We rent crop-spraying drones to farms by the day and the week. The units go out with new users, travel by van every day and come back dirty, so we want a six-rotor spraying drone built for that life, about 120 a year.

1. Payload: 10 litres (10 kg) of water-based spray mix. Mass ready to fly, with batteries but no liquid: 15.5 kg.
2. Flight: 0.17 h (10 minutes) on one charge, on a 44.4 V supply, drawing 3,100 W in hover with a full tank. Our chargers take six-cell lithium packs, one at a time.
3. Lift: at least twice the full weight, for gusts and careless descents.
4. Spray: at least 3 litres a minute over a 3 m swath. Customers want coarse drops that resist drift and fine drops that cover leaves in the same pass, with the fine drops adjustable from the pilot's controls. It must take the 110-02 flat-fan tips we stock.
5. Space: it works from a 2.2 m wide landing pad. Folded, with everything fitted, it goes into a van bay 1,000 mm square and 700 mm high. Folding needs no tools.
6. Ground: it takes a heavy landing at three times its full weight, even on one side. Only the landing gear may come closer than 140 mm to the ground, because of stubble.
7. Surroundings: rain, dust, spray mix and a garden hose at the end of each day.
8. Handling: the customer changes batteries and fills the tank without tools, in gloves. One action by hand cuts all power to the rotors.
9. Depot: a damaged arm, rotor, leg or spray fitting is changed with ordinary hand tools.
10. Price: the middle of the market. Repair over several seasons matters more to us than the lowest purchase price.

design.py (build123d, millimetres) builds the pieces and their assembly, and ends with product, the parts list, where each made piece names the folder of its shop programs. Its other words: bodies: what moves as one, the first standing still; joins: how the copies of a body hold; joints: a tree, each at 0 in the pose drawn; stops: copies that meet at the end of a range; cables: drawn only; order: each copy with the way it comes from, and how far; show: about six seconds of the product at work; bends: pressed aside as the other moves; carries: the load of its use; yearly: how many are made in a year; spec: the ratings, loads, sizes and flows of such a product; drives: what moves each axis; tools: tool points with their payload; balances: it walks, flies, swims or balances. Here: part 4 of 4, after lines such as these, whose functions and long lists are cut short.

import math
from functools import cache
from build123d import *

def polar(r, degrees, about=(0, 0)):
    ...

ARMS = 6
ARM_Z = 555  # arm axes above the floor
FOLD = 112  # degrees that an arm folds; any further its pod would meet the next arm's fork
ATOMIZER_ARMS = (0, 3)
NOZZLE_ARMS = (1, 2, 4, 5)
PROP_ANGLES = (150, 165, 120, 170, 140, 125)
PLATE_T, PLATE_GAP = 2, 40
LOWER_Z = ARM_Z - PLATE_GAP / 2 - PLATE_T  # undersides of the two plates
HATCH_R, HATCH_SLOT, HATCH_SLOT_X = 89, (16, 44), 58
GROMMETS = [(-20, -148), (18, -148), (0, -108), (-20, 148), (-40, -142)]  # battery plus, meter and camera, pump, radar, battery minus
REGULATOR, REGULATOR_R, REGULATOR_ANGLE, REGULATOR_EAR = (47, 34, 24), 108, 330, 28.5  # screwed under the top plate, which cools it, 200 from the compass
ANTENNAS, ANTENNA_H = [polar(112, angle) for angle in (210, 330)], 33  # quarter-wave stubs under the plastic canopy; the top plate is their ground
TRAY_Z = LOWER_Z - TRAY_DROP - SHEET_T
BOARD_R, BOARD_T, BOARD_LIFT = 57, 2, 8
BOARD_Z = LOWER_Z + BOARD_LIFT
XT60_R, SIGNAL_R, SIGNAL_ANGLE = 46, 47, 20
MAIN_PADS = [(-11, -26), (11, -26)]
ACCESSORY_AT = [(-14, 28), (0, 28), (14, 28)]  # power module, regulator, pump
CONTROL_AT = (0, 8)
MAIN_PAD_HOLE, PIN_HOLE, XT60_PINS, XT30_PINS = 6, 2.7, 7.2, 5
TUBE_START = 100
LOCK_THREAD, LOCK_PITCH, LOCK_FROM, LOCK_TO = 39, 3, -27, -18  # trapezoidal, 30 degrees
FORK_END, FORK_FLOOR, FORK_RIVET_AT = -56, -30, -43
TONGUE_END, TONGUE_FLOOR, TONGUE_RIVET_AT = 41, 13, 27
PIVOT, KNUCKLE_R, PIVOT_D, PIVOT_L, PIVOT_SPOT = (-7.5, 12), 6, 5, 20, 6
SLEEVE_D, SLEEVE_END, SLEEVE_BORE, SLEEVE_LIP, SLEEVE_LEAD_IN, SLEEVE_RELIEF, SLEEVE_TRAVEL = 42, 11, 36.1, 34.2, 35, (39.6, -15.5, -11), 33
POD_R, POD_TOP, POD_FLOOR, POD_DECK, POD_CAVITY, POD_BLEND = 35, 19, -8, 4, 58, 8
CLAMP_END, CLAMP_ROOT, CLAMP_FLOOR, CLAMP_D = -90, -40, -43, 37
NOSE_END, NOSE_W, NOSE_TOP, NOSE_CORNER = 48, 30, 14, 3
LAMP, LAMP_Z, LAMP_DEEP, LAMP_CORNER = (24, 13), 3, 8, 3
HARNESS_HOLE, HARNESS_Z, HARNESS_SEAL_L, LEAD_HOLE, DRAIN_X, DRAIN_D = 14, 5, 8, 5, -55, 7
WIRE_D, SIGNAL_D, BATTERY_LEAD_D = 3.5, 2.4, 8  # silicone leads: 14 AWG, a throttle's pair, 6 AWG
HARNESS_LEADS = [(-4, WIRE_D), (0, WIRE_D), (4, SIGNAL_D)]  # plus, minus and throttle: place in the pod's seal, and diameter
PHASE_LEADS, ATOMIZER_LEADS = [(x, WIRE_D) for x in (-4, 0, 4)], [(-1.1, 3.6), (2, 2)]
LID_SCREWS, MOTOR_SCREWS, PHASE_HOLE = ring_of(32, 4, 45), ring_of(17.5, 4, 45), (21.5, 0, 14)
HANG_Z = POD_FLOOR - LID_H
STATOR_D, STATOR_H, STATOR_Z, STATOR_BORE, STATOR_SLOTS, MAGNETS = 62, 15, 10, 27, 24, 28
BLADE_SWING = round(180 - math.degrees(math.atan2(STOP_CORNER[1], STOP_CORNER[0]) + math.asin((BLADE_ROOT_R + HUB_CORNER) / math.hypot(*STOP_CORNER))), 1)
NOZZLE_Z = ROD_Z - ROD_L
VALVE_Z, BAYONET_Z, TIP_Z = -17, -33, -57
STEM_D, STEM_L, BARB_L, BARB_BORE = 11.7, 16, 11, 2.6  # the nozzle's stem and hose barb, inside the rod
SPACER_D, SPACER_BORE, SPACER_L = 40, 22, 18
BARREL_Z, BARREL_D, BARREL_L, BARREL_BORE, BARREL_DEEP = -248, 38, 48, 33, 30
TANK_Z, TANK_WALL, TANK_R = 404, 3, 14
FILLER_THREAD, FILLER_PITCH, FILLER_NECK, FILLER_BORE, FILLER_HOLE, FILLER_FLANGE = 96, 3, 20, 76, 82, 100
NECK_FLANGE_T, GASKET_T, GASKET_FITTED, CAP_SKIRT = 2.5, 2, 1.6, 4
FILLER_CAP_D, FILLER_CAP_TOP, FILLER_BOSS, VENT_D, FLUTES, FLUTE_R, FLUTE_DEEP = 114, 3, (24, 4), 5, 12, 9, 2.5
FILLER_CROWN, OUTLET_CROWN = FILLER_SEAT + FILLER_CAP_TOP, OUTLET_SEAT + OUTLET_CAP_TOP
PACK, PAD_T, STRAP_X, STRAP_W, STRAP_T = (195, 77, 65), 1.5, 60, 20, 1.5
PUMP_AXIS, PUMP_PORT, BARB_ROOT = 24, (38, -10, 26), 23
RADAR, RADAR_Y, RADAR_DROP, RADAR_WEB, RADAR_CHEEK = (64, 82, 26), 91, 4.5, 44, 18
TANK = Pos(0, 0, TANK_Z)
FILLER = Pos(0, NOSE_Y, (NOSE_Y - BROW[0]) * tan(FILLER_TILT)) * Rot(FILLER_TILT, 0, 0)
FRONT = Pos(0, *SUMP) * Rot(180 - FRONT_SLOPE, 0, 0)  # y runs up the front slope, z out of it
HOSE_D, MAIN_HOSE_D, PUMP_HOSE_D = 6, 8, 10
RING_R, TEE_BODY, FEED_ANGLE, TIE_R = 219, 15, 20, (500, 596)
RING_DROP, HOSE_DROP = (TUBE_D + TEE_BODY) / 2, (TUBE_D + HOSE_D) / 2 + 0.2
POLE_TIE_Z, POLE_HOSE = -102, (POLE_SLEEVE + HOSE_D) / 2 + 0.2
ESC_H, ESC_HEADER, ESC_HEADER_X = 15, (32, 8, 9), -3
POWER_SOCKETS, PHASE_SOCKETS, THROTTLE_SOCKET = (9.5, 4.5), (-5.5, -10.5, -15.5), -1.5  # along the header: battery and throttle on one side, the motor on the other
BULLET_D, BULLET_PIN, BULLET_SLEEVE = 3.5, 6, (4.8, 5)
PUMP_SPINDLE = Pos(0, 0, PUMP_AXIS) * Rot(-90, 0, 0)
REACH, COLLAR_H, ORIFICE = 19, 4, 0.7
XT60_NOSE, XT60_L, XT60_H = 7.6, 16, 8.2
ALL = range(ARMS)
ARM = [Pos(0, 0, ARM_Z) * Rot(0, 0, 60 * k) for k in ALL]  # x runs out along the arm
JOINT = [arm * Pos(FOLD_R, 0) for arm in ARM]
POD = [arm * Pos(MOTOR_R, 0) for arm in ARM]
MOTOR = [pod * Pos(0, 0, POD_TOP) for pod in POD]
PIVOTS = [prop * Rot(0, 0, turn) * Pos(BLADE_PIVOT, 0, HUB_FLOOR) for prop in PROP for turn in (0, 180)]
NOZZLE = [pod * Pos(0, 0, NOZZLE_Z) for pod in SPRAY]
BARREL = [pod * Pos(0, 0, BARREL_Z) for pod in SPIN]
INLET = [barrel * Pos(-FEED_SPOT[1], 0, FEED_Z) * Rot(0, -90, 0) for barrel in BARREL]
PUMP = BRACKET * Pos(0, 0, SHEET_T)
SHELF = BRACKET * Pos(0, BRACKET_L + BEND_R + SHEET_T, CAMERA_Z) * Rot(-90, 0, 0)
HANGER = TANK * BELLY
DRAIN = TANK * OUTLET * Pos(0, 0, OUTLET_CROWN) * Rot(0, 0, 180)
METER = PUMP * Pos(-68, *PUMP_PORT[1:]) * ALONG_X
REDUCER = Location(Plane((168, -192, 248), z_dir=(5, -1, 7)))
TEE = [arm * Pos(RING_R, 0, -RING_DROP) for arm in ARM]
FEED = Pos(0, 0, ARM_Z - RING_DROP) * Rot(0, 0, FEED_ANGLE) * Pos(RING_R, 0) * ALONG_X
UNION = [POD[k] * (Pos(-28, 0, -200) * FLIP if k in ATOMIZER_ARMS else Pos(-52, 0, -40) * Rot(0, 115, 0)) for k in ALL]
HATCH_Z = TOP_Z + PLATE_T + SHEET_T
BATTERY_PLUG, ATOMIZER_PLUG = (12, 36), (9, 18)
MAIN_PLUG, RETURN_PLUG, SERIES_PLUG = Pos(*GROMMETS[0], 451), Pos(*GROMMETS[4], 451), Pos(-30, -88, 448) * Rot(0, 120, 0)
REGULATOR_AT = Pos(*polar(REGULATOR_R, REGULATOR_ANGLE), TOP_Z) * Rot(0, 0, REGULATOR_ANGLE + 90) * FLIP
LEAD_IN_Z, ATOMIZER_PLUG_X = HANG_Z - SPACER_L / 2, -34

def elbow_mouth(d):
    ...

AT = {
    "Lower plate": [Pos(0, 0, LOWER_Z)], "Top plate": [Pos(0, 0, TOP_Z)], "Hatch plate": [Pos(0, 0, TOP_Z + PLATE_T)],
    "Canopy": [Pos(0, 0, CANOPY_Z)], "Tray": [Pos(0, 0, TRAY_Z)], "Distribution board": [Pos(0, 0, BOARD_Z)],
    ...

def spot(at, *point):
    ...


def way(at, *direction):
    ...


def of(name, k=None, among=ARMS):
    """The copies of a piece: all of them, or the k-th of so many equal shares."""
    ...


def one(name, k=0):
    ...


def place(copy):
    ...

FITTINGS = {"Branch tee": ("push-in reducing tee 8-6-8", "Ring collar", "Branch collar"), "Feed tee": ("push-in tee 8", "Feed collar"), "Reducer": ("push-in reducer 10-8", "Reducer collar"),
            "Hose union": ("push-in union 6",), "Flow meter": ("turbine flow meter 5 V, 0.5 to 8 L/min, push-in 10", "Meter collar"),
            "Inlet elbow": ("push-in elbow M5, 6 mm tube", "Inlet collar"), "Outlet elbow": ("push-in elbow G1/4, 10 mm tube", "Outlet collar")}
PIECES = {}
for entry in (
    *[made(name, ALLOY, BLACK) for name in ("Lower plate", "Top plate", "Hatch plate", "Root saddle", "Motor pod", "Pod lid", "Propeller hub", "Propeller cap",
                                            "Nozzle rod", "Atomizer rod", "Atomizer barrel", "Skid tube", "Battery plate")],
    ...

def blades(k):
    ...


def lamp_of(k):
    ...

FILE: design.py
def hanging(k):
    """What hangs under pod k and doesn't turn."""
    if k in NOZZLE_ARMS:
        return [c for name in ("Rod root", "Nozzle rod", "Rod clip", "Root spacer", "Root washer", "Root screw", "Hose union", "Nozzle body", "Nozzle clip", "Valve cap", "Bayonet cap", "Spray tip",
                               "Nozzle screw") for c in of(name, NOZZLE_ARMS.index(k), 4)]
    return [c for name in ("Lead sleeve", "Spacer sleeve", "Atomizer spacer", "Atomizer controller", "Atomizer mount", "Mount screw", "Atomizer rod", "Rod bolt", "Rod nut", "Atomizer cap", "Atomizer barrel", "Barrel screw", "Atomizer motor",
                           "Atomizer motor screw", "Spindle seal", "Atomizer plug", "Inlet elbow", "Inlet collar", "Metering valve", "Rod tie") for c in of(name, ATOMIZER_ARMS.index(k), 2)]


def stowed(k):
    """Rotor k with its hub across the arm and both blades folded in along it."""
    return {f"rotor {k + 1}": (90 + 60 * k - PROP_ANGLES[k]) % 360, f"blade {k + 1}a": 78, f"blade {k + 1}b": -78}


UNSCREWED = -360 * SLEEVE_TRAVEL // LOCK_PITCH
BODIES, JOINTS, STOPS, DRIVES, JOINS = {"frame": []}, [], [], [], []

for k in ALL:
    n, after = k + 1, (k + 1) % ARMS
    BODIES[f"arm {n}"] = [lamp_of(k), *hanging(k), *[c for name in (
        "Hinge tongue", "Sleeve seal", "Outer tube", "Motor pod", "Pod lid", "Lid seal", "Pod clamp screw", "Lid screw", "Speed controller", "Motor base", "Motor stator", "Bearing outer ring", "Motor screw",
        "Tongue rivet", "Tongue bush", "Harness seal", "Phase seal", "Bullet plug", "Throttle connector", "Pod key screw", "Hose tie") for c in of(name, k)]]
    BODIES[f"sleeve {n}"] = of("Lock sleeve", k)
    BODIES[f"rotor {n}"] = [c for name in ("Motor bell", "Bearing inner ring", "Circlip", "Propeller hub", "Propeller cap", "Propeller screw", "Blade bush", "Blade bolt", "Blade washer", "Blade shim", "Blade spring") for c in of(name, k)]
    # The sleeve screws onto the fork and, by its cone, presses the tongue's butt face against the fork's; an arm folds behind its neighbour, so all six go part of the way first
    JOINTS += [{"name": f"fold {n}", "type": "hinge", "on": "frame", "moves": f"arm {n}", "at": spot(JOINT[k], *PIVOT, 0), "axis": [0, 0, 1], "range": [0, FOLD], "holds_by": [one("Fold detent", k), one("Hinge tongue", k)],
                "after": {f"sleeve {n}": UNSCREWED, f"sleeve {after + 1}": UNSCREWED, **stowed(k), **stowed(after), f"fold {after + 1}": 45}},
               {"name": f"sleeve {n}", "type": "screw", "on": f"arm {n}", "moves": f"sleeve {n}", "at": spot(JOINT[k]), "axis": way(JOINT[k], -1, 0, 0), "pitch": LOCK_PITCH, "range": [UNSCREWED, 0], "comes_out": True},
               {"name": f"rotor {n}", "type": "hinge", "on": f"arm {n}", "moves": f"rotor {n}", "at": spot(MOTOR[k]), "axis": [0, 0, 1]}]
    STOPS += [{"joint": f"fold {n}", "at": at, "between": [one("Hinge tongue", k), one("Hinge fork", k)]} for at in (0, FOLD)]
    DRIVES.append({"joint": f"rotor {n}", "by": [one("Motor stator", k), one("Motor bell", k)], "rated": 1.4, "peak": 3, "speed": 36000})
    for side, copy, shim, pivot in zip("ab", blades(k), of("Blade shim", k), PIVOTS[2 * k:]):
        BODIES[f"blade {n}{side}"] = [copy]
        JOINTS.append({"name": f"blade {n}{side}", "type": "hinge", "on": f"rotor {n}", "moves": f"blade {n}{side}", "at": spot(pivot), "axis": [0, 0, 1], "range": [-BLADE_SWING, BLADE_SWING], "holds_by": [shim, copy]})
        STOPS += [{"joint": f"blade {n}{side}", "at": at, "between": [copy, one("Propeller hub", k)]} for at in (-BLADE_SWING, BLADE_SWING)]
    JOINS += [[one(a, k), one(b, k), how] for a, b, how in (
        ("Root collar", "Inner tube", "glue"), ("Hinge fork", "Inner tube", "glue"), ("Hinge tongue", "Outer tube", "glue"), ("Hinge pin", "Hinge fork", "press"), ("Motor pod", "Outer tube", "clamp"),
        ("Speed controller", "Pod lid", "glue"), ("Circlip", "Motor bell", "snap"), ("Tee tie", "Inner tube", "tie"), ("Tee tie", "Branch tee", "tie"), ("Motor stator", "Motor base", "glue"),
        ("Fork bush", "Hinge fork", "press"), ("Tongue bush", "Hinge tongue", "press"), ("Harness seal", "Motor pod", "press"), ("Phase seal", "Motor pod", "press"),
        ("Fold detent", "Hinge fork", "press"), ("Arm seal", "Root collar", "glue"), ("Throttle connector", "Speed controller", "solder"),
        ("Motor plug", "Motor socket", "press"))]  # its sprung contacts hold the plug, and it pulls out by hand
    JOINS += [[c, one(other, k), how] for name, other, how in (("Root saddle", "Inner tube", "clamp"), ("Bearing outer ring", "Motor base", "press"), ("Bearing inner ring", "Motor bell", "press"),
                                                               ("Hose tie", "Outer tube", "tie"), ("Bullet plug", "Speed controller", "press"),
                                                               ("Fork rivet", "Inner tube", "stake"), ("Tongue rivet", "Outer tube", "stake")) for c in of(name, k)]
    JOINS.append([lamp_of(k), one("Motor pod", k), "glue"])
for j, k in enumerate(ATOMIZER_ARMS):
    BODIES[f"disc {j + 1}"] = [one(name, j) for name in ("Atomizer spindle", "Atomizer disc", "Disc pin")]
    JOINTS.append({"name": f"disc {j + 1}", "type": "hinge", "on": f"arm {k + 1}", "moves": f"disc {j + 1}", "at": spot(BARREL[j], 0, 0, -BARREL_DEEP), "axis": [0, 0, 1]})
    DRIVES.append({"joint": f"disc {j + 1}", "by": [one("Atomizer motor", j), one("Atomizer spindle", j)], "rated": 0.03, "peak": 0.06, "speed": 60000})
    JOINS += [[one("Atomizer controller", j), one("Pod lid", k), "glue"], [one("Lead sleeve", j), one("Motor pod", k), "press"], [one("Spacer sleeve", j), one("Atomizer spacer", j), "press"],
              [one("Rod tie", j), one("Atomizer mount", j), "tie"], [one("Spindle seal", j), one("Atomizer barrel", j), "press"],
              *[[one("Disc pin", j), one(name, j), "press"] for name in ("Atomizer spindle", "Atomizer disc")]]
BODIES["pump rotor"], BODIES["filler cap"] = of("Pump rotor"), of("Filler cap") + of("Filler gasket") + of("Vent valve")
JOINTS += [{"name": "pump", "type": "hinge", "on": "frame", "moves": "pump rotor", "at": spot(PUMP * PUMP_SPINDLE, 0, 0, 40), "axis": way(PUMP, 0, 1, 0)},
           {"name": "filler", "type": "screw", "on": "frame", "moves": "filler cap", "at": spot(TANK * FILLER), "axis": way(FILLER, 0, 0, 1), "pitch": FILLER_PITCH, "range": [0, 360 * (FILLER_NECK - CAP_SKIRT) // FILLER_PITCH], "comes_out": True}]
DRIVES.append({"joint": "pump", "by": ["Pump-1", "Pump rotor-1"], "rated": 0.15, "peak": 0.3, "speed": 18000})
for j in range(4):
    JOINS += [[one(a, j), one(b, j), "clamp"] for a, b in (("Leg socket", "Leg"), ("Leg collar", "Leg"), ("Skid tee", "Leg"), ("Rod clip", "Rod root"), ("Nozzle clip", "Nozzle body"))]
    JOINS += [[one("Skid foam", j), one("Skid tube", j // 2), "press"], [one("Rod root", j), one("Nozzle rod", j), "press"]]
# Polyethylene does not bond to brass: the moulded-in tank nuts hold by their form, shut in by the waist and keyed by the hexagon
JOINS += [[c, other, how] for name, other, how in (
    ("Hose clip", "Pump-1", "clamp"), ("Vent valve", "Filler cap-1", "snap"), ("Filler gasket", "Filler cap-1", "snap"),
    ("Hatch nut", "Top plate-1", "press"), ("Regulator nut", "Top plate-1", "press"), ("Board standoff", "Lower plate-1", "press"), ("Pump nut", "Pump bracket-1", "press"),
    ("Filler neck", "Tank-1", "weld"), ("Outlet neck", "Tank-1", "weld"), ("Grommet", "Lower plate-1", "snap"), ("Rim seal", "Lower plate-1", "glue"),
    *[(name, "Distribution board-1", "solder") for name in ("Motor socket", "Signal connector", "Accessory connector", "Control connector")],
    *[(name, "Hatch plate-1", "glue") for name in ("Flight controller", "Power module", "Bus hub")], *[(name, "Top plate-1", "glue") for name in ("Radio", "Satellite receiver", "Antenna")],
    ("Battery pad", "Battery plate-1", "glue"), ("Battery strap", "Battery pack-1", "tie"), ("Battery strap", "Battery pack-2", "tie")) for c in of(name)]


# ---------------------------------------------------------------- order of assembly
def put(copies, toward=(0, 0, 1), travel=30, **more):
    """Steps for a piece's copies, or for a list of copies; each comes from a direction given in its own coordinates."""
    steps = {}
    for copy in of(copies) if isinstance(copies, str) else copies:
        steps.setdefault(tuple(way(place(copy), *toward)), []).append(copy)
    return [{"put": names, "from": list(direction), "travel": travel, **more} for direction, names in steps.items()]


def unit(copies, toward=(0, 0, 1), travel=30):
    """The parts of one bought unit, put together."""
    return [{"put": copies, "from": way(place(copies[0]), *toward), "travel": travel}]


def fitted(name, k=0):
    return [one(name, k), *[c for collar in FITTINGS[name][1:] for c in of(collar, k, len(AT[name]))]]


def aside(name, steps, direction, travel):
    return [{"group": name, "steps": steps}, {"put": [f"@{name}"], "from": direction, "travel": travel}]


def wound(copies):
    return [{"put": [copy], "in_place": "threaded"} for copy in copies]


OUT, IN, BELOW = (1, 0, 0), (-1, 0, 0), (0, 0, -1)
ORDER = [{"put": ["Lower plate-1"]}, *put("Board standoff", BELOW), *put("Grommet"), *put("Rim seal"), *put("Limit pillar"), *put("Tray standoff")]
ORDER += aside("board", [{"put": ["Distribution board-1"]}, *put("Motor socket"), *put("Signal connector"), *put("Accessory connector"), *put("Control connector")], [0, 0, 1], 60)
ORDER += [*put("Board screw"), *put("Root saddle"), *put("Socket pillar")]
ORDER += aside("top", [{"put": ["Top plate-1"]}, *put("Hatch nut"), *put("Regulator nut"), *put("Regulator"), *put("Regulator screw")], [0, 0, 1], 60)
ORDER += put("Saddle bolt", travel=60)
for k in ALL:
    ORDER += aside(f"inner arm {k + 1}", [{"put": of("Inner tube", k)}, *put(of("Root collar", k), OUT, 170), {"put": of("Arm seal", k), "from": way(ARM[k], *IN), "travel": 90},
                                          *put(of("Hinge fork", k), OUT, 40), *put(of("Fork rivet", k)), *put(of("Fork bush", k), travel=35), *put(of("Fold detent", k))], way(ARM[k], *OUT), 90)
ORDER += [*put("Retaining screw"), *put("Saddle nut"), *put("Canopy standoff"), *put("Tray", BELOW), *put("Tray screw")]
ORDER += [*put("Leg socket", BELOW), *put("Socket screw", travel=60), *put("Leg", BELOW, 50), *put("Leg collar", BELOW, 310), *put("Leg key screw", travel=10), *put("Skid tee", BELOW, 60)]
ORDER += [*put("Skid tube", (0, 1, 0), 400), *put("Skid bolt", travel=40), *put("Skid nut"), *put("Skid foam", travel=180)]
ORDER += aside("tank", [{"put": ["Tank-1", *of("Tank nut")]}, *put("Filler neck"), *put("Outlet neck"), *put("Tank washer"), *put("Outlet gasket"), *put("Outlet cap"), *unit(fitted("Outlet elbow")),
                        *put("Plate spacer"), *put("Battery plate"), *put("Battery pad"), *put("Plate screw"), *put("Radar bracket"), *put("Hanger screw"),
                        *put("Radar"), *put("Radar screw", travel=12), *put("Bracket spacer"),
                        *aside("pump", [{"put": ["Pump bracket-1"]}, *put("Pump nut"), *put("Camera"), *put("Camera screw", travel=12), *unit(["Pump-1", "Pump rotor-1"], travel=70), *put("Pump screw"), *put("Hose clip")],
                               way(FRONT, 0, 0, 1), 40),
                        *put("Bracket screw"), *put("Strainer", travel=50),
                        *aside("cap", [{"put": ["Filler cap-1"]}, *put("Filler gasket", BELOW), *put("Vent valve")], way(FILLER, 0, 0, 1), 30)], [0, -1, 0], 0)
ORDER[-1] = {"put": ["@tank"], "path": [[0, 0, 22], [0, -420, 0]]}
ORDER += [*put("Tank screw", travel=16), *put("Leg clamp screw", travel=16)]  # the clamps are drawn shut once the tank has lined the collars up
for k in ALL:
    ORDER += aside(f"outer arm {k + 1}", [{"put": of("Outer tube", k)}, *put(of("Hinge tongue", k), IN, 40), *put(of("Tongue rivet", k)), *put(of("Sleeve seal", k), BELOW),
                                          *put(of("Tongue bush", k), BELOW)], way(ARM[k], *OUT), 30)
    ORDER += [*put(of("Hinge pin", k)), {"put": of("Lock sleeve", k), "path": [[round(v * far, 3) for v in way(ARM[k], *OUT)] for far in (12, 330)], "lead": LOCK_PITCH, "at": spot(JOINT[k])}]
    # The motor is bought whole; these steps are its maker's
    # The bell goes into the upper bearing while a tube anvil backs its inner ring through the empty lower seat; a flat punch on both rings then presses the lower bearing home
    rings = list(zip(of("Bearing outer ring", k), of("Bearing inner ring", k)))
    motor = [{"put": of("Motor base", k) + of("Motor stator", k)}, *unit(list(rings[1])), *put(of("Motor bell", k), travel=40), *unit(list(rings[0]), BELOW), *put(of("Circlip", k), BELOW)]
    lid = [{"put": of("Pod lid", k)}, *put(of("Lid seal", k)), *put(of("Speed controller", k)), *put(of("Throttle connector", k)), *[step for plug in of("Bullet plug", k) for step in put([plug])]]
    ORDER += aside(f"pod {k + 1}", [{"put": of("Motor pod", k)}, *put(of("Harness seal", k), BELOW, 70),
                                    *aside(f"motor {k + 1}", motor, [0, 0, 1], 20), *put(of("Motor screw", k)), *put(of("Phase seal", k), BELOW, 40), *put([lamp_of(k)], OUT),
                                    *aside(f"lid {k + 1}", lid, [0, 0, -1], 30), *put(of("Lid screw", k))], way(ARM[k], *OUT), 60)
    ORDER.append({"put": of("Motor plug", k), "path": [spot(Rot(0, 0, 60 * k), *move) for move in ((8, 0, 0), (0, 0, 12), (-16, 0, 0), (0, 0, 80))]})
ORDER += [*put("Pod key screw"), *put("Pod clamp screw"), *put("Rod root", BELOW), *put("Root spacer"), *put("Root washer"), *put("Root screw"), *put("Nozzle rod", BELOW), *put("Rod clip", BELOW, 130)]
for j in range(4):
    ORDER += aside(f"nozzle {j + 1}", [{"put": [one(name, j) for name in ("Nozzle body", "Valve cap", "Bayonet cap", "Spray tip")]}, *put([one("Nozzle clip", j)])], [0, 0, -1], 40)
ORDER += [*put("Nozzle screw"), *put("Atomizer controller", BELOW), *put("Atomizer spacer", BELOW), *put("Lead sleeve", BELOW), *put("Spacer sleeve", BELOW), *put("Atomizer mount", BELOW), *put("Mount screw", travel=40),
          *put("Atomizer rod", BELOW, 50), *put("Atomizer cap", BELOW), *put("Rod bolt", travel=40), *put("Rod nut")]
for j in range(2):
    ORDER += aside(f"atomizer {j + 1}", [{"put": [one("Atomizer barrel", j)]}, *put([one("Spindle seal", j)], travel=45), *unit([one("Atomizer motor", j), one("Atomizer spindle", j)], travel=70),
                                         *put(of("Atomizer motor screw", j, 2)), *unit(fitted("Inlet elbow", j)), *put([one("Atomizer disc", j)], BELOW), *put([one("Disc pin", j)])], [0, 0, -1], 30)
ORDER += [*put("Barrel screw"), *put("Atomizer plug", (0, 1, 0))]
for k in ALL:
    ORDER += [*unit(fitted("Branch tee", k), BELOW), *wound(of("Tee tie", k) + of("Hose tie", k))]
ORDER += [*put("Hose union", (0, 1, 0)), *put("Metering valve", (0, 1, 0)), *wound(of("Rod tie"))]
ORDER += [*unit(fitted("Feed tee"), OUT), *unit(fitted("Reducer"), OUT), *unit(fitted("Flow meter"), BELOW), *put("Hatch plate"), *put("Hatch screw")]
ORDER += [step for name in ("Flight controller", "Power module", "Bus hub", "Radio", "Satellite receiver", "Antenna") for step in put(name)]
ORDER += [*put("Canopy", travel=100), *put("Canopy washer"), *put("Canopy screw"), *put("Propeller hub"), *put("Blade bush"), *put("Blade washer"), *put("Left blade"), *put("Right blade"),
          *put("Blade shim"), *put("Blade spring"), *put("Propeller cap"), *put("Blade bolt"), *put("Propeller screw")]
ORDER += [*[{"put": [pack], "path": [[0, 0, 4], [0, 300, 0]]} for pack in of("Battery pack")], *wound(of("Battery strap")), *put("Series plug", (0, -1, 0), 20), *put("Return plug", travel=20), *put("Main plug", travel=20)]


# ---------------------------------------------------------------- cables and hoses
WORLD = Pos(0, 0, 0)


def via(body, at, *points):
    """Points of a cable on a body, in the coordinates of at: x, y, z and the direction there."""
    return [[body, spot(at, *p[:3]), way(at, *p[3:])] for p in points]


def cable(d, finish, *runs):
    return {"d": d, "finish": finish, "through": [point for run in runs for point in run]}


def fixed(*points):
    return via("frame", WORLD, *points)


COIL_FROM, COIL_R, COIL_PITCH, COIL_TURNS = 54, 9.5, 66, 3  # loose turns in the outer tube hold 69 mm, of which folding draws out 39


def along_arm(k, y, z, phase):
    """From the mouth of the inner tube through the fold joint, on the side away from its pin, into the coil."""
    coil = [(COIL_FROM + COIL_PITCH * a / 360, *polar(COIL_R, phase + a), COIL_PITCH / math.tau, *polar(COIL_R, phase + a + 90)) for a in range(0, 360 * COIL_TURNS + 1, 90)]
    return via("frame", ARM[k], (TUBE_START + 4, y, z, *OUT)) + via("frame", JOINT[k], (FORK_FLOOR, y, z, *OUT), (-1, y, z, *OUT)) + via(f"arm {k + 1}", JOINT[k], (1, y, z, *OUT), (TONGUE_RIVET_AT, y, z, *OUT), *coil)


#             each pack ends in one plug and one socket, so that it comes out and is charged alone; in flight its protection only warns
#             a guarded switch on the pilot's radio stops all rotors at once; pulling the main plug, with the rotors at rest, cuts every drive
#             the drives have no fuse that could drop the aircraft; the power module and the pump have 4 A each, the regulator 6.3 A
#         12 V 15 A from the regulator;  5 V 3 A from the power module
# Rotor motors, 26 A rated and 57 A peak in the phases, 45 A peak from the battery: each over three 14 AWG leads on the 80 A controller in its pod,
#             fed from an XT60 socket over two more, red on its square plus side, throttle from its signal header; the controller lights the pod's lamp
# Pump, 2 A: its own controller, fed from the third accessory connector; its throttle lead from the flight controller runs beside that one
# Atomizer motors, 3 A rated and 5.7 A peak: each on the 10 A controller in its spacer, fed through the arm from the regulator; its throttle lead from the flight controller runs beside that one
# Satellite receiver, radar and flow meter: on the bus hub;  camera, antennas and radio's fan: on the radio;  hub and radio: on the flight controller
# Battery, drive and phase leads are drawn singly, the others as one cable with their return
# Liquid: at 2.76 bar four nozzles pass 0.76 L/min each and two metering valves 0.3; the hoses end at the mouths of their push-in fittings
LEAD, RED, WHITE, CLEAR_HOSE = "black rubber", "red rubber", "white rubber", "#e9e7e2 plastic"
ON_BOARD, NEXT_TO, AHEAD, ASTERN = BOARD_Z + BOARD_T, (0, 0, 1), (0, -1, 0), (0, 1, 0)
SEAL_END, PLUG_END = CLAMP_FLOOR + 1.5 + HARNESS_SEAL_L, ESC_HEADER[1] / 2 + BULLET_SLEEVE[1]
CABLES = []
for k in ALL:
    arm, pod, low = f"arm {k + 1}", POD[k], ON_BOARD - ARM_Z
    into_pod = [via(arm, pod, (CLAMP_FLOOR - 2, y, HARNESS_Z, *OUT), (SEAL_END, y, HARNESS_Z, *OUT)) for y, _ in HARNESS_LEADS]
    # In the pod every lead lies in a loop, so that the lid can be let down 30 mm and the plugs pulled
    for n, (s, finish, x) in enumerate(zip((1, -1), (RED, LEAD), POWER_SOCKETS)):
        loop = [(-24.5 + 3.5 * n, -9.5 + 2 * n, HARNESS_Z, *polar(1, -60), 0), (-18.5 + 3.5 * n, -20 + 2 * n, HARNESS_Z, *polar(1, -60), 0), (-5.7, -27.4 + 4 * n, HARNESS_Z, *OUT), (x, -PLUG_END - 2, HARNESS_Z, *ASTERN)]
        CABLES.append(cable(WIRE_D, finish, via("frame", ARM[k], (XT60_R + XT60_NOSE + XT60_L, s * XT60_PINS / 2, low + XT60_H / 2, *OUT)), along_arm(k, -8, 1.9 * s, 180 - 16 * s), into_pod[n],
                            via(arm, pod, *loop, (x, -PLUG_END, HARNESS_Z, *ASTERN))))
    for n, (x, (beside, _)) in enumerate(zip(PHASE_SOCKETS, PHASE_LEADS)):
        up = PHASE_HOLE[0] + beside
        CABLES.append(cable(WIRE_D, LEAD, via(arm, pod, (x, PLUG_END, HARNESS_Z, *ASTERN), ((x + up) / 2 - 0.5, PLUG_END + (up - x) / 2, HARNESS_Z, *OUT), (up, 11, HARNESS_Z - 0.2, *AHEAD),
                                              (up, 0, POD_TOP - POD_DECK + 1, *NEXT_TO), (up, 0, POD_TOP + STATOR_Z - 3, *NEXT_TO))))
    CABLES += [cable(SIGNAL_D, WHITE, via("frame", ARM[k], (*polar(SIGNAL_R, SIGNAL_ANGLE), low + 8, *NEXT_TO), (56, 13, low + 20, 4, -1, 0)), along_arm(k, -5, 4.9, 100), into_pod[2],
                     via(arm, pod, (-20, -2, 10, 1, -1.4, 0.2), (-16, -11, 9.5, 0.1, -1, -0.2), (-9, -18.5, 7, 1, 0, -0.2), (THROTTLE_SOCKET, -11, HARNESS_Z, *ASTERN))),
               cable(2, RED, via(arm, pod, (-8, -ESC_HEADER[1] / 2, 7.5, *AHEAD), (2, -16, 10.5, *OUT), (14, -10, 9, 1, 1.6, -0.3), (26, 0, LAMP_Z + 2, *OUT), (NOSE_END - LAMP_DEEP, 0, LAMP_Z + 2, *OUT)))]
    # Hose: from the tee, slack under the fold, tied along the outer tube, and through a union to the nozzle or a metering valve to the atomizer
    ends = via(arm, UNION[k], (0, 0, 3 - REACH, *NEXT_TO), (0, 0, REACH - 3, *NEXT_TO))
    drop = via(arm, pod, (-86, 0, -24, 2, 0, -1), (-44, 0, -52, 1, 0, -1.2), (-POLE_HOSE, 0, POLE_TIE_Z, *BELOW)) if k in ATOMIZER_ARMS else []
    CABLES.append(cable(HOSE_D, CLEAR_HOSE, via("frame", TEE[k], (REACH, 0, 0, *OUT)), via("frame", JOINT[k], (-50, 8, -29, 8, 1, 0)), via(arm, JOINT[k], (55, 8, -29, 8, -1, 0)),
                        via(arm, ARM[k], *[(r, 0, -HOSE_DROP, *OUT) for r in TIE_R]), drop, ends[:1]))
    if k in NOZZLE_ARMS:
        CABLES.append(cable(HOSE_D, CLEAR_HOSE, ends[1:], via(arm, pod, (-9, 0, -76, 1, 0, -2.6), (0, 0, -112, *BELOW), (0, 0, NOZZLE_Z + STEM_L, *BELOW))))
    else:
        side = 1 if k == 0 else -1
        supply = via("frame", REGULATOR_AT, (12 * side, -REGULATOR[1] / 2, 12, *AHEAD))
        supply += fixed((73, -21, 558, *ASTERN), (87, -7, 552, *OUT)) if k == 0 else fixed((40, -30, 562, -1, 1, 0), (0, -8, 560, *IN), (-64, 0, 559, -6, 1, -1))
        throttle = fixed((side * 36.5, 7, 586, side, 0, 0), (side * 52, 8, HATCH_Z - 1, *BELOW), (side * 68, 6, 560, side * 3, -0.4, -1))
        CABLES += [cable(HOSE_D, CLEAR_HOSE, ends[1:], via(arm, INLET[k // 3] * elbow_mouth(HOSE_D), (0, 0, 0, *BELOW))),
                   *[cable(1.8, LEAD, via(arm, pod, (4, y, HANG_Z - 12, *BELOW), (4, y, BARREL_Z - BARREL_DEEP + 22, *BELOW))) for y in (-2, 0, 2)]]
        for (y, d), finish, start, lane in zip(ATOMIZER_LEADS, (LEAD, WHITE), (supply, throttle), ((-5, -5, 250), (-4, 0, 300))):
            CABLES += [cable(d, finish, start, along_arm(k, *lane), via(arm, pod, (-68, y, -2, *OUT), (DRAIN_X, y, -14, *BELOW), (DRAIN_X, y, -18, *BELOW), (ATOMIZER_PLUG_X - ATOMIZER_PLUG[1] / 2, y, LEAD_IN_Z, *OUT))),
                       cable(d, finish, via(arm, pod, (ATOMIZER_PLUG_X + ATOMIZER_PLUG[1] / 2, y, LEAD_IN_Z, *OUT), (1 - SPACER_BORE / 2, y, LEAD_IN_Z, *OUT)))]
RING = [TEE[0], FEED, *TEE[1:], TEE[0]]
CABLES += [cable(MAIN_HOSE_D, CLEAR_HOSE, via("frame", a, (0, REACH, 0, 0, 1, 0)), via("frame", b, (0, -REACH, 0, 0, 1, 0))) for a, b in zip(RING, RING[1:])]
PACK_END, PLUG_HALF, ON_TANK = PACK[0] / 2, BATTERY_PLUG[1] / 2, TANK_Z + BATTERY_LEAD_D / 2


def to_pump(beside):
    """From the hub, through a grommet and over the tank's shoulder, to the pump's motor; a second lead runs so far beside the first."""
    inside = [(4, -60, 556, -1, -6, 0), (0, -90, 554, 0, -1, 0), (*GROMMETS[2], LOWER_Z + 3, *BELOW), (*GROMMETS[2], TRAY_Z, *BELOW)]
    outside = [(-60, -116, 484, -3, -0.4, -1), (-108, -128, 432, -1, -0.6, -1.6), (-133, -146, 388, -0.3, -0.2, -1), (-143, -152, 333, 0, -0.1, -1), (-130, -164, 282, 1, -0.2, -1.4)]
    return via("frame", Pos(beside - 1, 0), *inside) + via("frame", Pos(0, -beside), *outside) + via("frame", PUMP * Pos(0, beside), (-62, 50, 22, 3, -0.5, 0), (-22.5, 56, PUMP_AXIS, *OUT))


CABLES += [
    cable(PUMP_HOSE_D, CLEAR_HOSE, via("frame", DRAIN * elbow_mouth(PUMP_HOSE_D), (0, 0, 0, *NEXT_TO)), fixed((-86, -76, 178, -1, 0, 0), (-120, -106, 188, 0, -3, 1)), via("frame", METER, (0, 0, 3 - REACH, *NEXT_TO))),
    cable(PUMP_HOSE_D, CLEAR_HOSE, via("frame", METER, (0, 0, REACH - 3, *NEXT_TO)), via("frame", PUMP, (-BARB_ROOT, *PUMP_PORT[1:], *OUT))),
    cable(PUMP_HOSE_D, CLEAR_HOSE, via("frame", PUMP, (BARB_ROOT, *PUMP_PORT[1:], *OUT), (*PUMP_PORT, *OUT)), fixed((116, -160, 206, 5, -3.5, 1.2)), via("frame", REDUCER, (0, 0, 3 - REACH, *NEXT_TO), (0, 0, 12 - REACH, *NEXT_TO))),
    cable(MAIN_HOSE_D, CLEAR_HOSE, via("frame", REDUCER, (0, 0, REACH - 12, *NEXT_TO), (0, 0, REACH - 3, *NEXT_TO)), fixed((197, -178, 310, 1, 2, 5), (213, -100, 412, 0, 6, 4), (208, 40, 470, 0, 5, 2)), via("frame", FEED, (REACH, 0, 0, *IN))),
    # Battery: the front pack's plus and the rear pack's minus meet in the red plug; the other two poles go over the black and the yellow plug to the board
    cable(BATTERY_LEAD_D, RED, via("frame", SERIES_PLUG, (0, 0, -PLUG_HALF, *BELOW)), fixed((-96, -84, 464, -6, 1, -1), (-123, -52, 452, 0, 5, -1), (-PACK_END, -26, 446, *OUT))),
    cable(BATTERY_LEAD_D, LEAD, via("frame", SERIES_PLUG, (0, 0, PLUG_HALF, *NEXT_TO)), fixed((40, -88, 426, *OUT), (90, -88, 426, *OUT), (124, -54, 432, *ASTERN), (124, 10, 442, *ASTERN), (PACK_END, 38, 446, *IN))),
    cable(BATTERY_LEAD_D, LEAD, via("frame", RETURN_PLUG, (0, 0, -PLUG_HALF, *BELOW)), fixed((-62, -129, ON_TANK, -5, 3, 0), (-104, -104, 412, -5, 3, 0.6), (-122, -74, 420, 0, 5, 1), (-PACK_END, -48, 424, *OUT))),
    cable(BATTERY_LEAD_D, RED, via("frame", MAIN_PLUG, (0, 0, -PLUG_HALF, *BELOW)), fixed((4, -140, ON_TANK, 3, 1, 0), (100, -104, 412, 2, 1, 0), (129, -40, 418, *ASTERN), (125, 34, 422, *ASTERN), (PACK_END, 62, 424, *IN))),
    *[cable(BATTERY_LEAD_D, finish, via("frame", plug, (0, 0, PLUG_HALF, *NEXT_TO)), fixed((*at, LOWER_Z + PLATE_T, *NEXT_TO), (*polar(26, 64, at), 561, *polar(1, 64), 0), (x, y - 26, ON_BOARD + 26, *ASTERN), (x, y, ON_BOARD, *BELOW)))
      for plug, at, finish, (x, y) in zip((RETURN_PLUG, MAIN_PLUG), (GROMMETS[4], GROMMETS[0]), (LEAD, RED), MAIN_PADS)],
    # Board to power module, regulator and pump
    cable(3, RED, fixed((*ACCESSORY_AT[0], ON_BOARD + 18, *NEXT_TO), (-26, 22, 571, -2, -1, 0), (-42, 4, 570, -1, -1.5, 0), (-HATCH_SLOT_X, -14, HATCH_Z - 1, -0.3, -0.6, 1), (-52, -42, 587, 1, -2, 0), (-26.5, -50, 586, *OUT))),
    cable(3, RED, fixed((*ACCESSORY_AT[1], ON_BOARD + 18, *NEXT_TO), (9, 35, 572, 1, 0.5, 0), (34, 10, 571, 1, -2, 0), (52, -28, 560, 1, -1, 0)), via("frame", REGULATOR_AT, (0, -REGULATOR[1] / 2, 12, *ASTERN))),
    cable(5, LEAD, fixed((*ACCESSORY_AT[2], ON_BOARD + 18, *NEXT_TO), (16, 13, 574, 0, -1, 0)), to_pump(0)),
    # Signals
    cable(3, WHITE, fixed((*CONTROL_AT, ON_BOARD + 8, *NEXT_TO), (14, 4, 564, 4, -1, 0), (46, 0, 566, *OUT), (HATCH_SLOT_X + 1, 0, HATCH_Z - 1, *NEXT_TO), (48, 0, 589, *IN), (36.5, 0, 589, *IN))),
    *[cable(2, LEAD, fixed((s * 29, -104, 583, s, 0, 0), (s * 70, -92, 583, s * 1.5, 1, 0), (*polar(9, 270 - s * 30, at), 580, *polar(1, 90 - s * 30), 0))) for s, at in zip((-1, 1), ANTENNAS)],
    cable(2, LEAD, fixed((36.5, -7, 586, *OUT), (HATCH_SLOT_X - 5, -8, HATCH_Z - 1, *BELOW), (28, -30, 561, -1, -1, -0.1)), to_pump(3.5)),
    cable(3, LEAD, fixed((26.5, -50, 586, *OUT), (52, -32, 587, 0, 1, 0), (36.5, -15, 587, *IN))),
    cable(3, LEAD, fixed((36.5, 15, 587, *OUT), (52, 29, 587, 0, 1, 0), (30, 44, 587, *IN))),
    cable(3, LEAD, fixed((14, 67, 587, 0, 1, 0), (0, 95, 584, 0, 1, 0))),
    cable(3, LEAD, fixed((-36.5, -12, 591, *IN), (-64, -44, 594, 0, -1, 0), (-24, -80, 588, 2, -1, 0), (-10, -93, 585, 0, -1, 0))),
    cable(3, LEAD, fixed((-30, 44, 587, *IN), (-56, 30, 589, 0, -1, 0), (-HATCH_SLOT_X, 14, HATCH_Z - 1, 0, -0.2, -1), (-50, 16, 564, 1, 1, -0.4), (-28, 60, 555, 1, 4, -0.5), (-20, 134, 546, 0, 1, 0), (*GROMMETS[3], LOWER_Z + 1, *BELOW),
                         (*GROMMETS[3], TRAY_Z, *BELOW), (-104, 132, 452, -2, -1, -2), (-143, 94, 380, -0.3, -0.3, -1), (-146, 84, 322, 0.2, 0, -1), (-100, 85, 272, 3, 0, -2), (-60, 118, 244, 3, 1, -0.6)),
          via("frame", HANGER, (RADAR[0] / 2, 30, 13, *IN))),
    cable(3, LEAD, fixed((30, 58, 587, *OUT), (64, 34, 592, 0, -1, 0), (HATCH_SLOT_X + 2, 15, HATCH_Z - 1, 0, -0.4, -1), (52, -14, 566, -1, -3, 0), (14, -90, 548, 0, -1, 0), (15, -135, 546, 0, -1, 0),
                         (GROMMETS[1][0] - 1.6, GROMMETS[1][1], LOWER_Z + 1, *BELOW), (GROMMETS[1][0] - 1.6, GROMMETS[1][1], TRAY_Z, *BELOW), (80, -168, 440, 1, -0.3, -2), (100, -178, 330, 0, 0, -1), (70, -168, 222, -1, 0.6, -2),
                         (0, -152, 160, -1, 0, 0)), via("frame", METER, (0, -13, 0, 0, 1, 0))),
    cable(3, "#5a2040 rubber", fixed((29, -114, 584, *OUT), (42, -130, 585, 0, -1, 0), (36, -158, 581, -0.3, -2, -1), (26, -161, 560, -1, 1, -3), (GROMMETS[1][0] + 1.6, GROMMETS[1][1], LOWER_Z + 1, *BELOW),
                                     (GROMMETS[1][0] + 1.6, GROMMETS[1][1], TRAY_Z, *BELOW), (76, -178, 440, 1, -0.4, -2), (84, -196, 330, -0.3, -0.3, -1)), via("frame", SHELF, (40, 0, 12, *IN), (11, 0, 10, *IN))),
    # The filler cap's tether
    cable(4, LEAD, via("filler cap", TANK * FILLER, (0, -6, FILLER_CROWN + FILLER_BOSS[1], 0, -1, 1.2)), via("frame", TANK * FILLER, (0, -58, 60, 0, -1, 0), (0, -84, 34, 0, 0, -1), (0, -60, 0, 0, 1, -0.5))),
]

RUN = {**{f"rotor {k + 1}": (-1) ** k * 2160 for k in ALL}, "disc 1": 4320, "disc 2": 4320, "pump": 2160}
product = {
    "name": "Agricultural spraying hexacopter, 10 litres",
    "yearly": 120,
    "pieces": PIECES, "bodies": BODIES, "joins": JOINS, "joints": JOINTS, "stops": STOPS, "drives": DRIVES, "order": ORDER, "cables": CABLES,
    "bends": [[one("Fold detent", k), one("Hinge tongue", k)] for k in ALL],
    "tools": [{"on": "Tank-1", "at": [0, -25, 335], "payload_kg": 10}],
    "balances": True,
    "carries": [{"on": ["Tank-1"], "newtons": 100}],
    "show": [{"move": RUN, "seconds": 3, "steady": True},
             {"move": {**{name: value + (RUN[name] if name in RUN else 0) for k in ALL for name, value in stowed(k).items()}, **{f"sleeve {k + 1}": UNSCREWED for k in ALL}}, "seconds": 1.2},
             {"move": {f"fold {k + 1}": FOLD for k in ALL}, "seconds": 1.8}],
    "spec": {"grams": 15500, "volts": 44.4, "watts": 3100, "run_hours": 0.17,
             "flows": [{"of": "water", "bar": 0, "in": spot(TANK * FILLER, 0, 0, FILLER_NECK - 5), "out": spot(DRAIN * elbow_mouth(PUMP_HOSE_D), 0, 0, -2), "bore": 6},
                       {"of": "water", "bar": 3.5, "in": spot(NOZZLE[0], 0, 0, STEM_L + BARB_L - 2), "out": spot(NOZZLE[0], 0, 0, TIP_Z - 7), "bore": 1},
                       {"of": "water", "bar": 0, "in": spot(INLET[0] * elbow_mouth(HOSE_D), 0, 0, -2), "out": spot(BARREL[0], 3.5, 0, 1 - BARREL_L), "bore": 2}],
             "loads": [{"on": one("Motor pod", k), "newtons": 118, "way": [0, 0, 1], "at": spot(MOTOR[k])} for k in (0, 1)]},
}
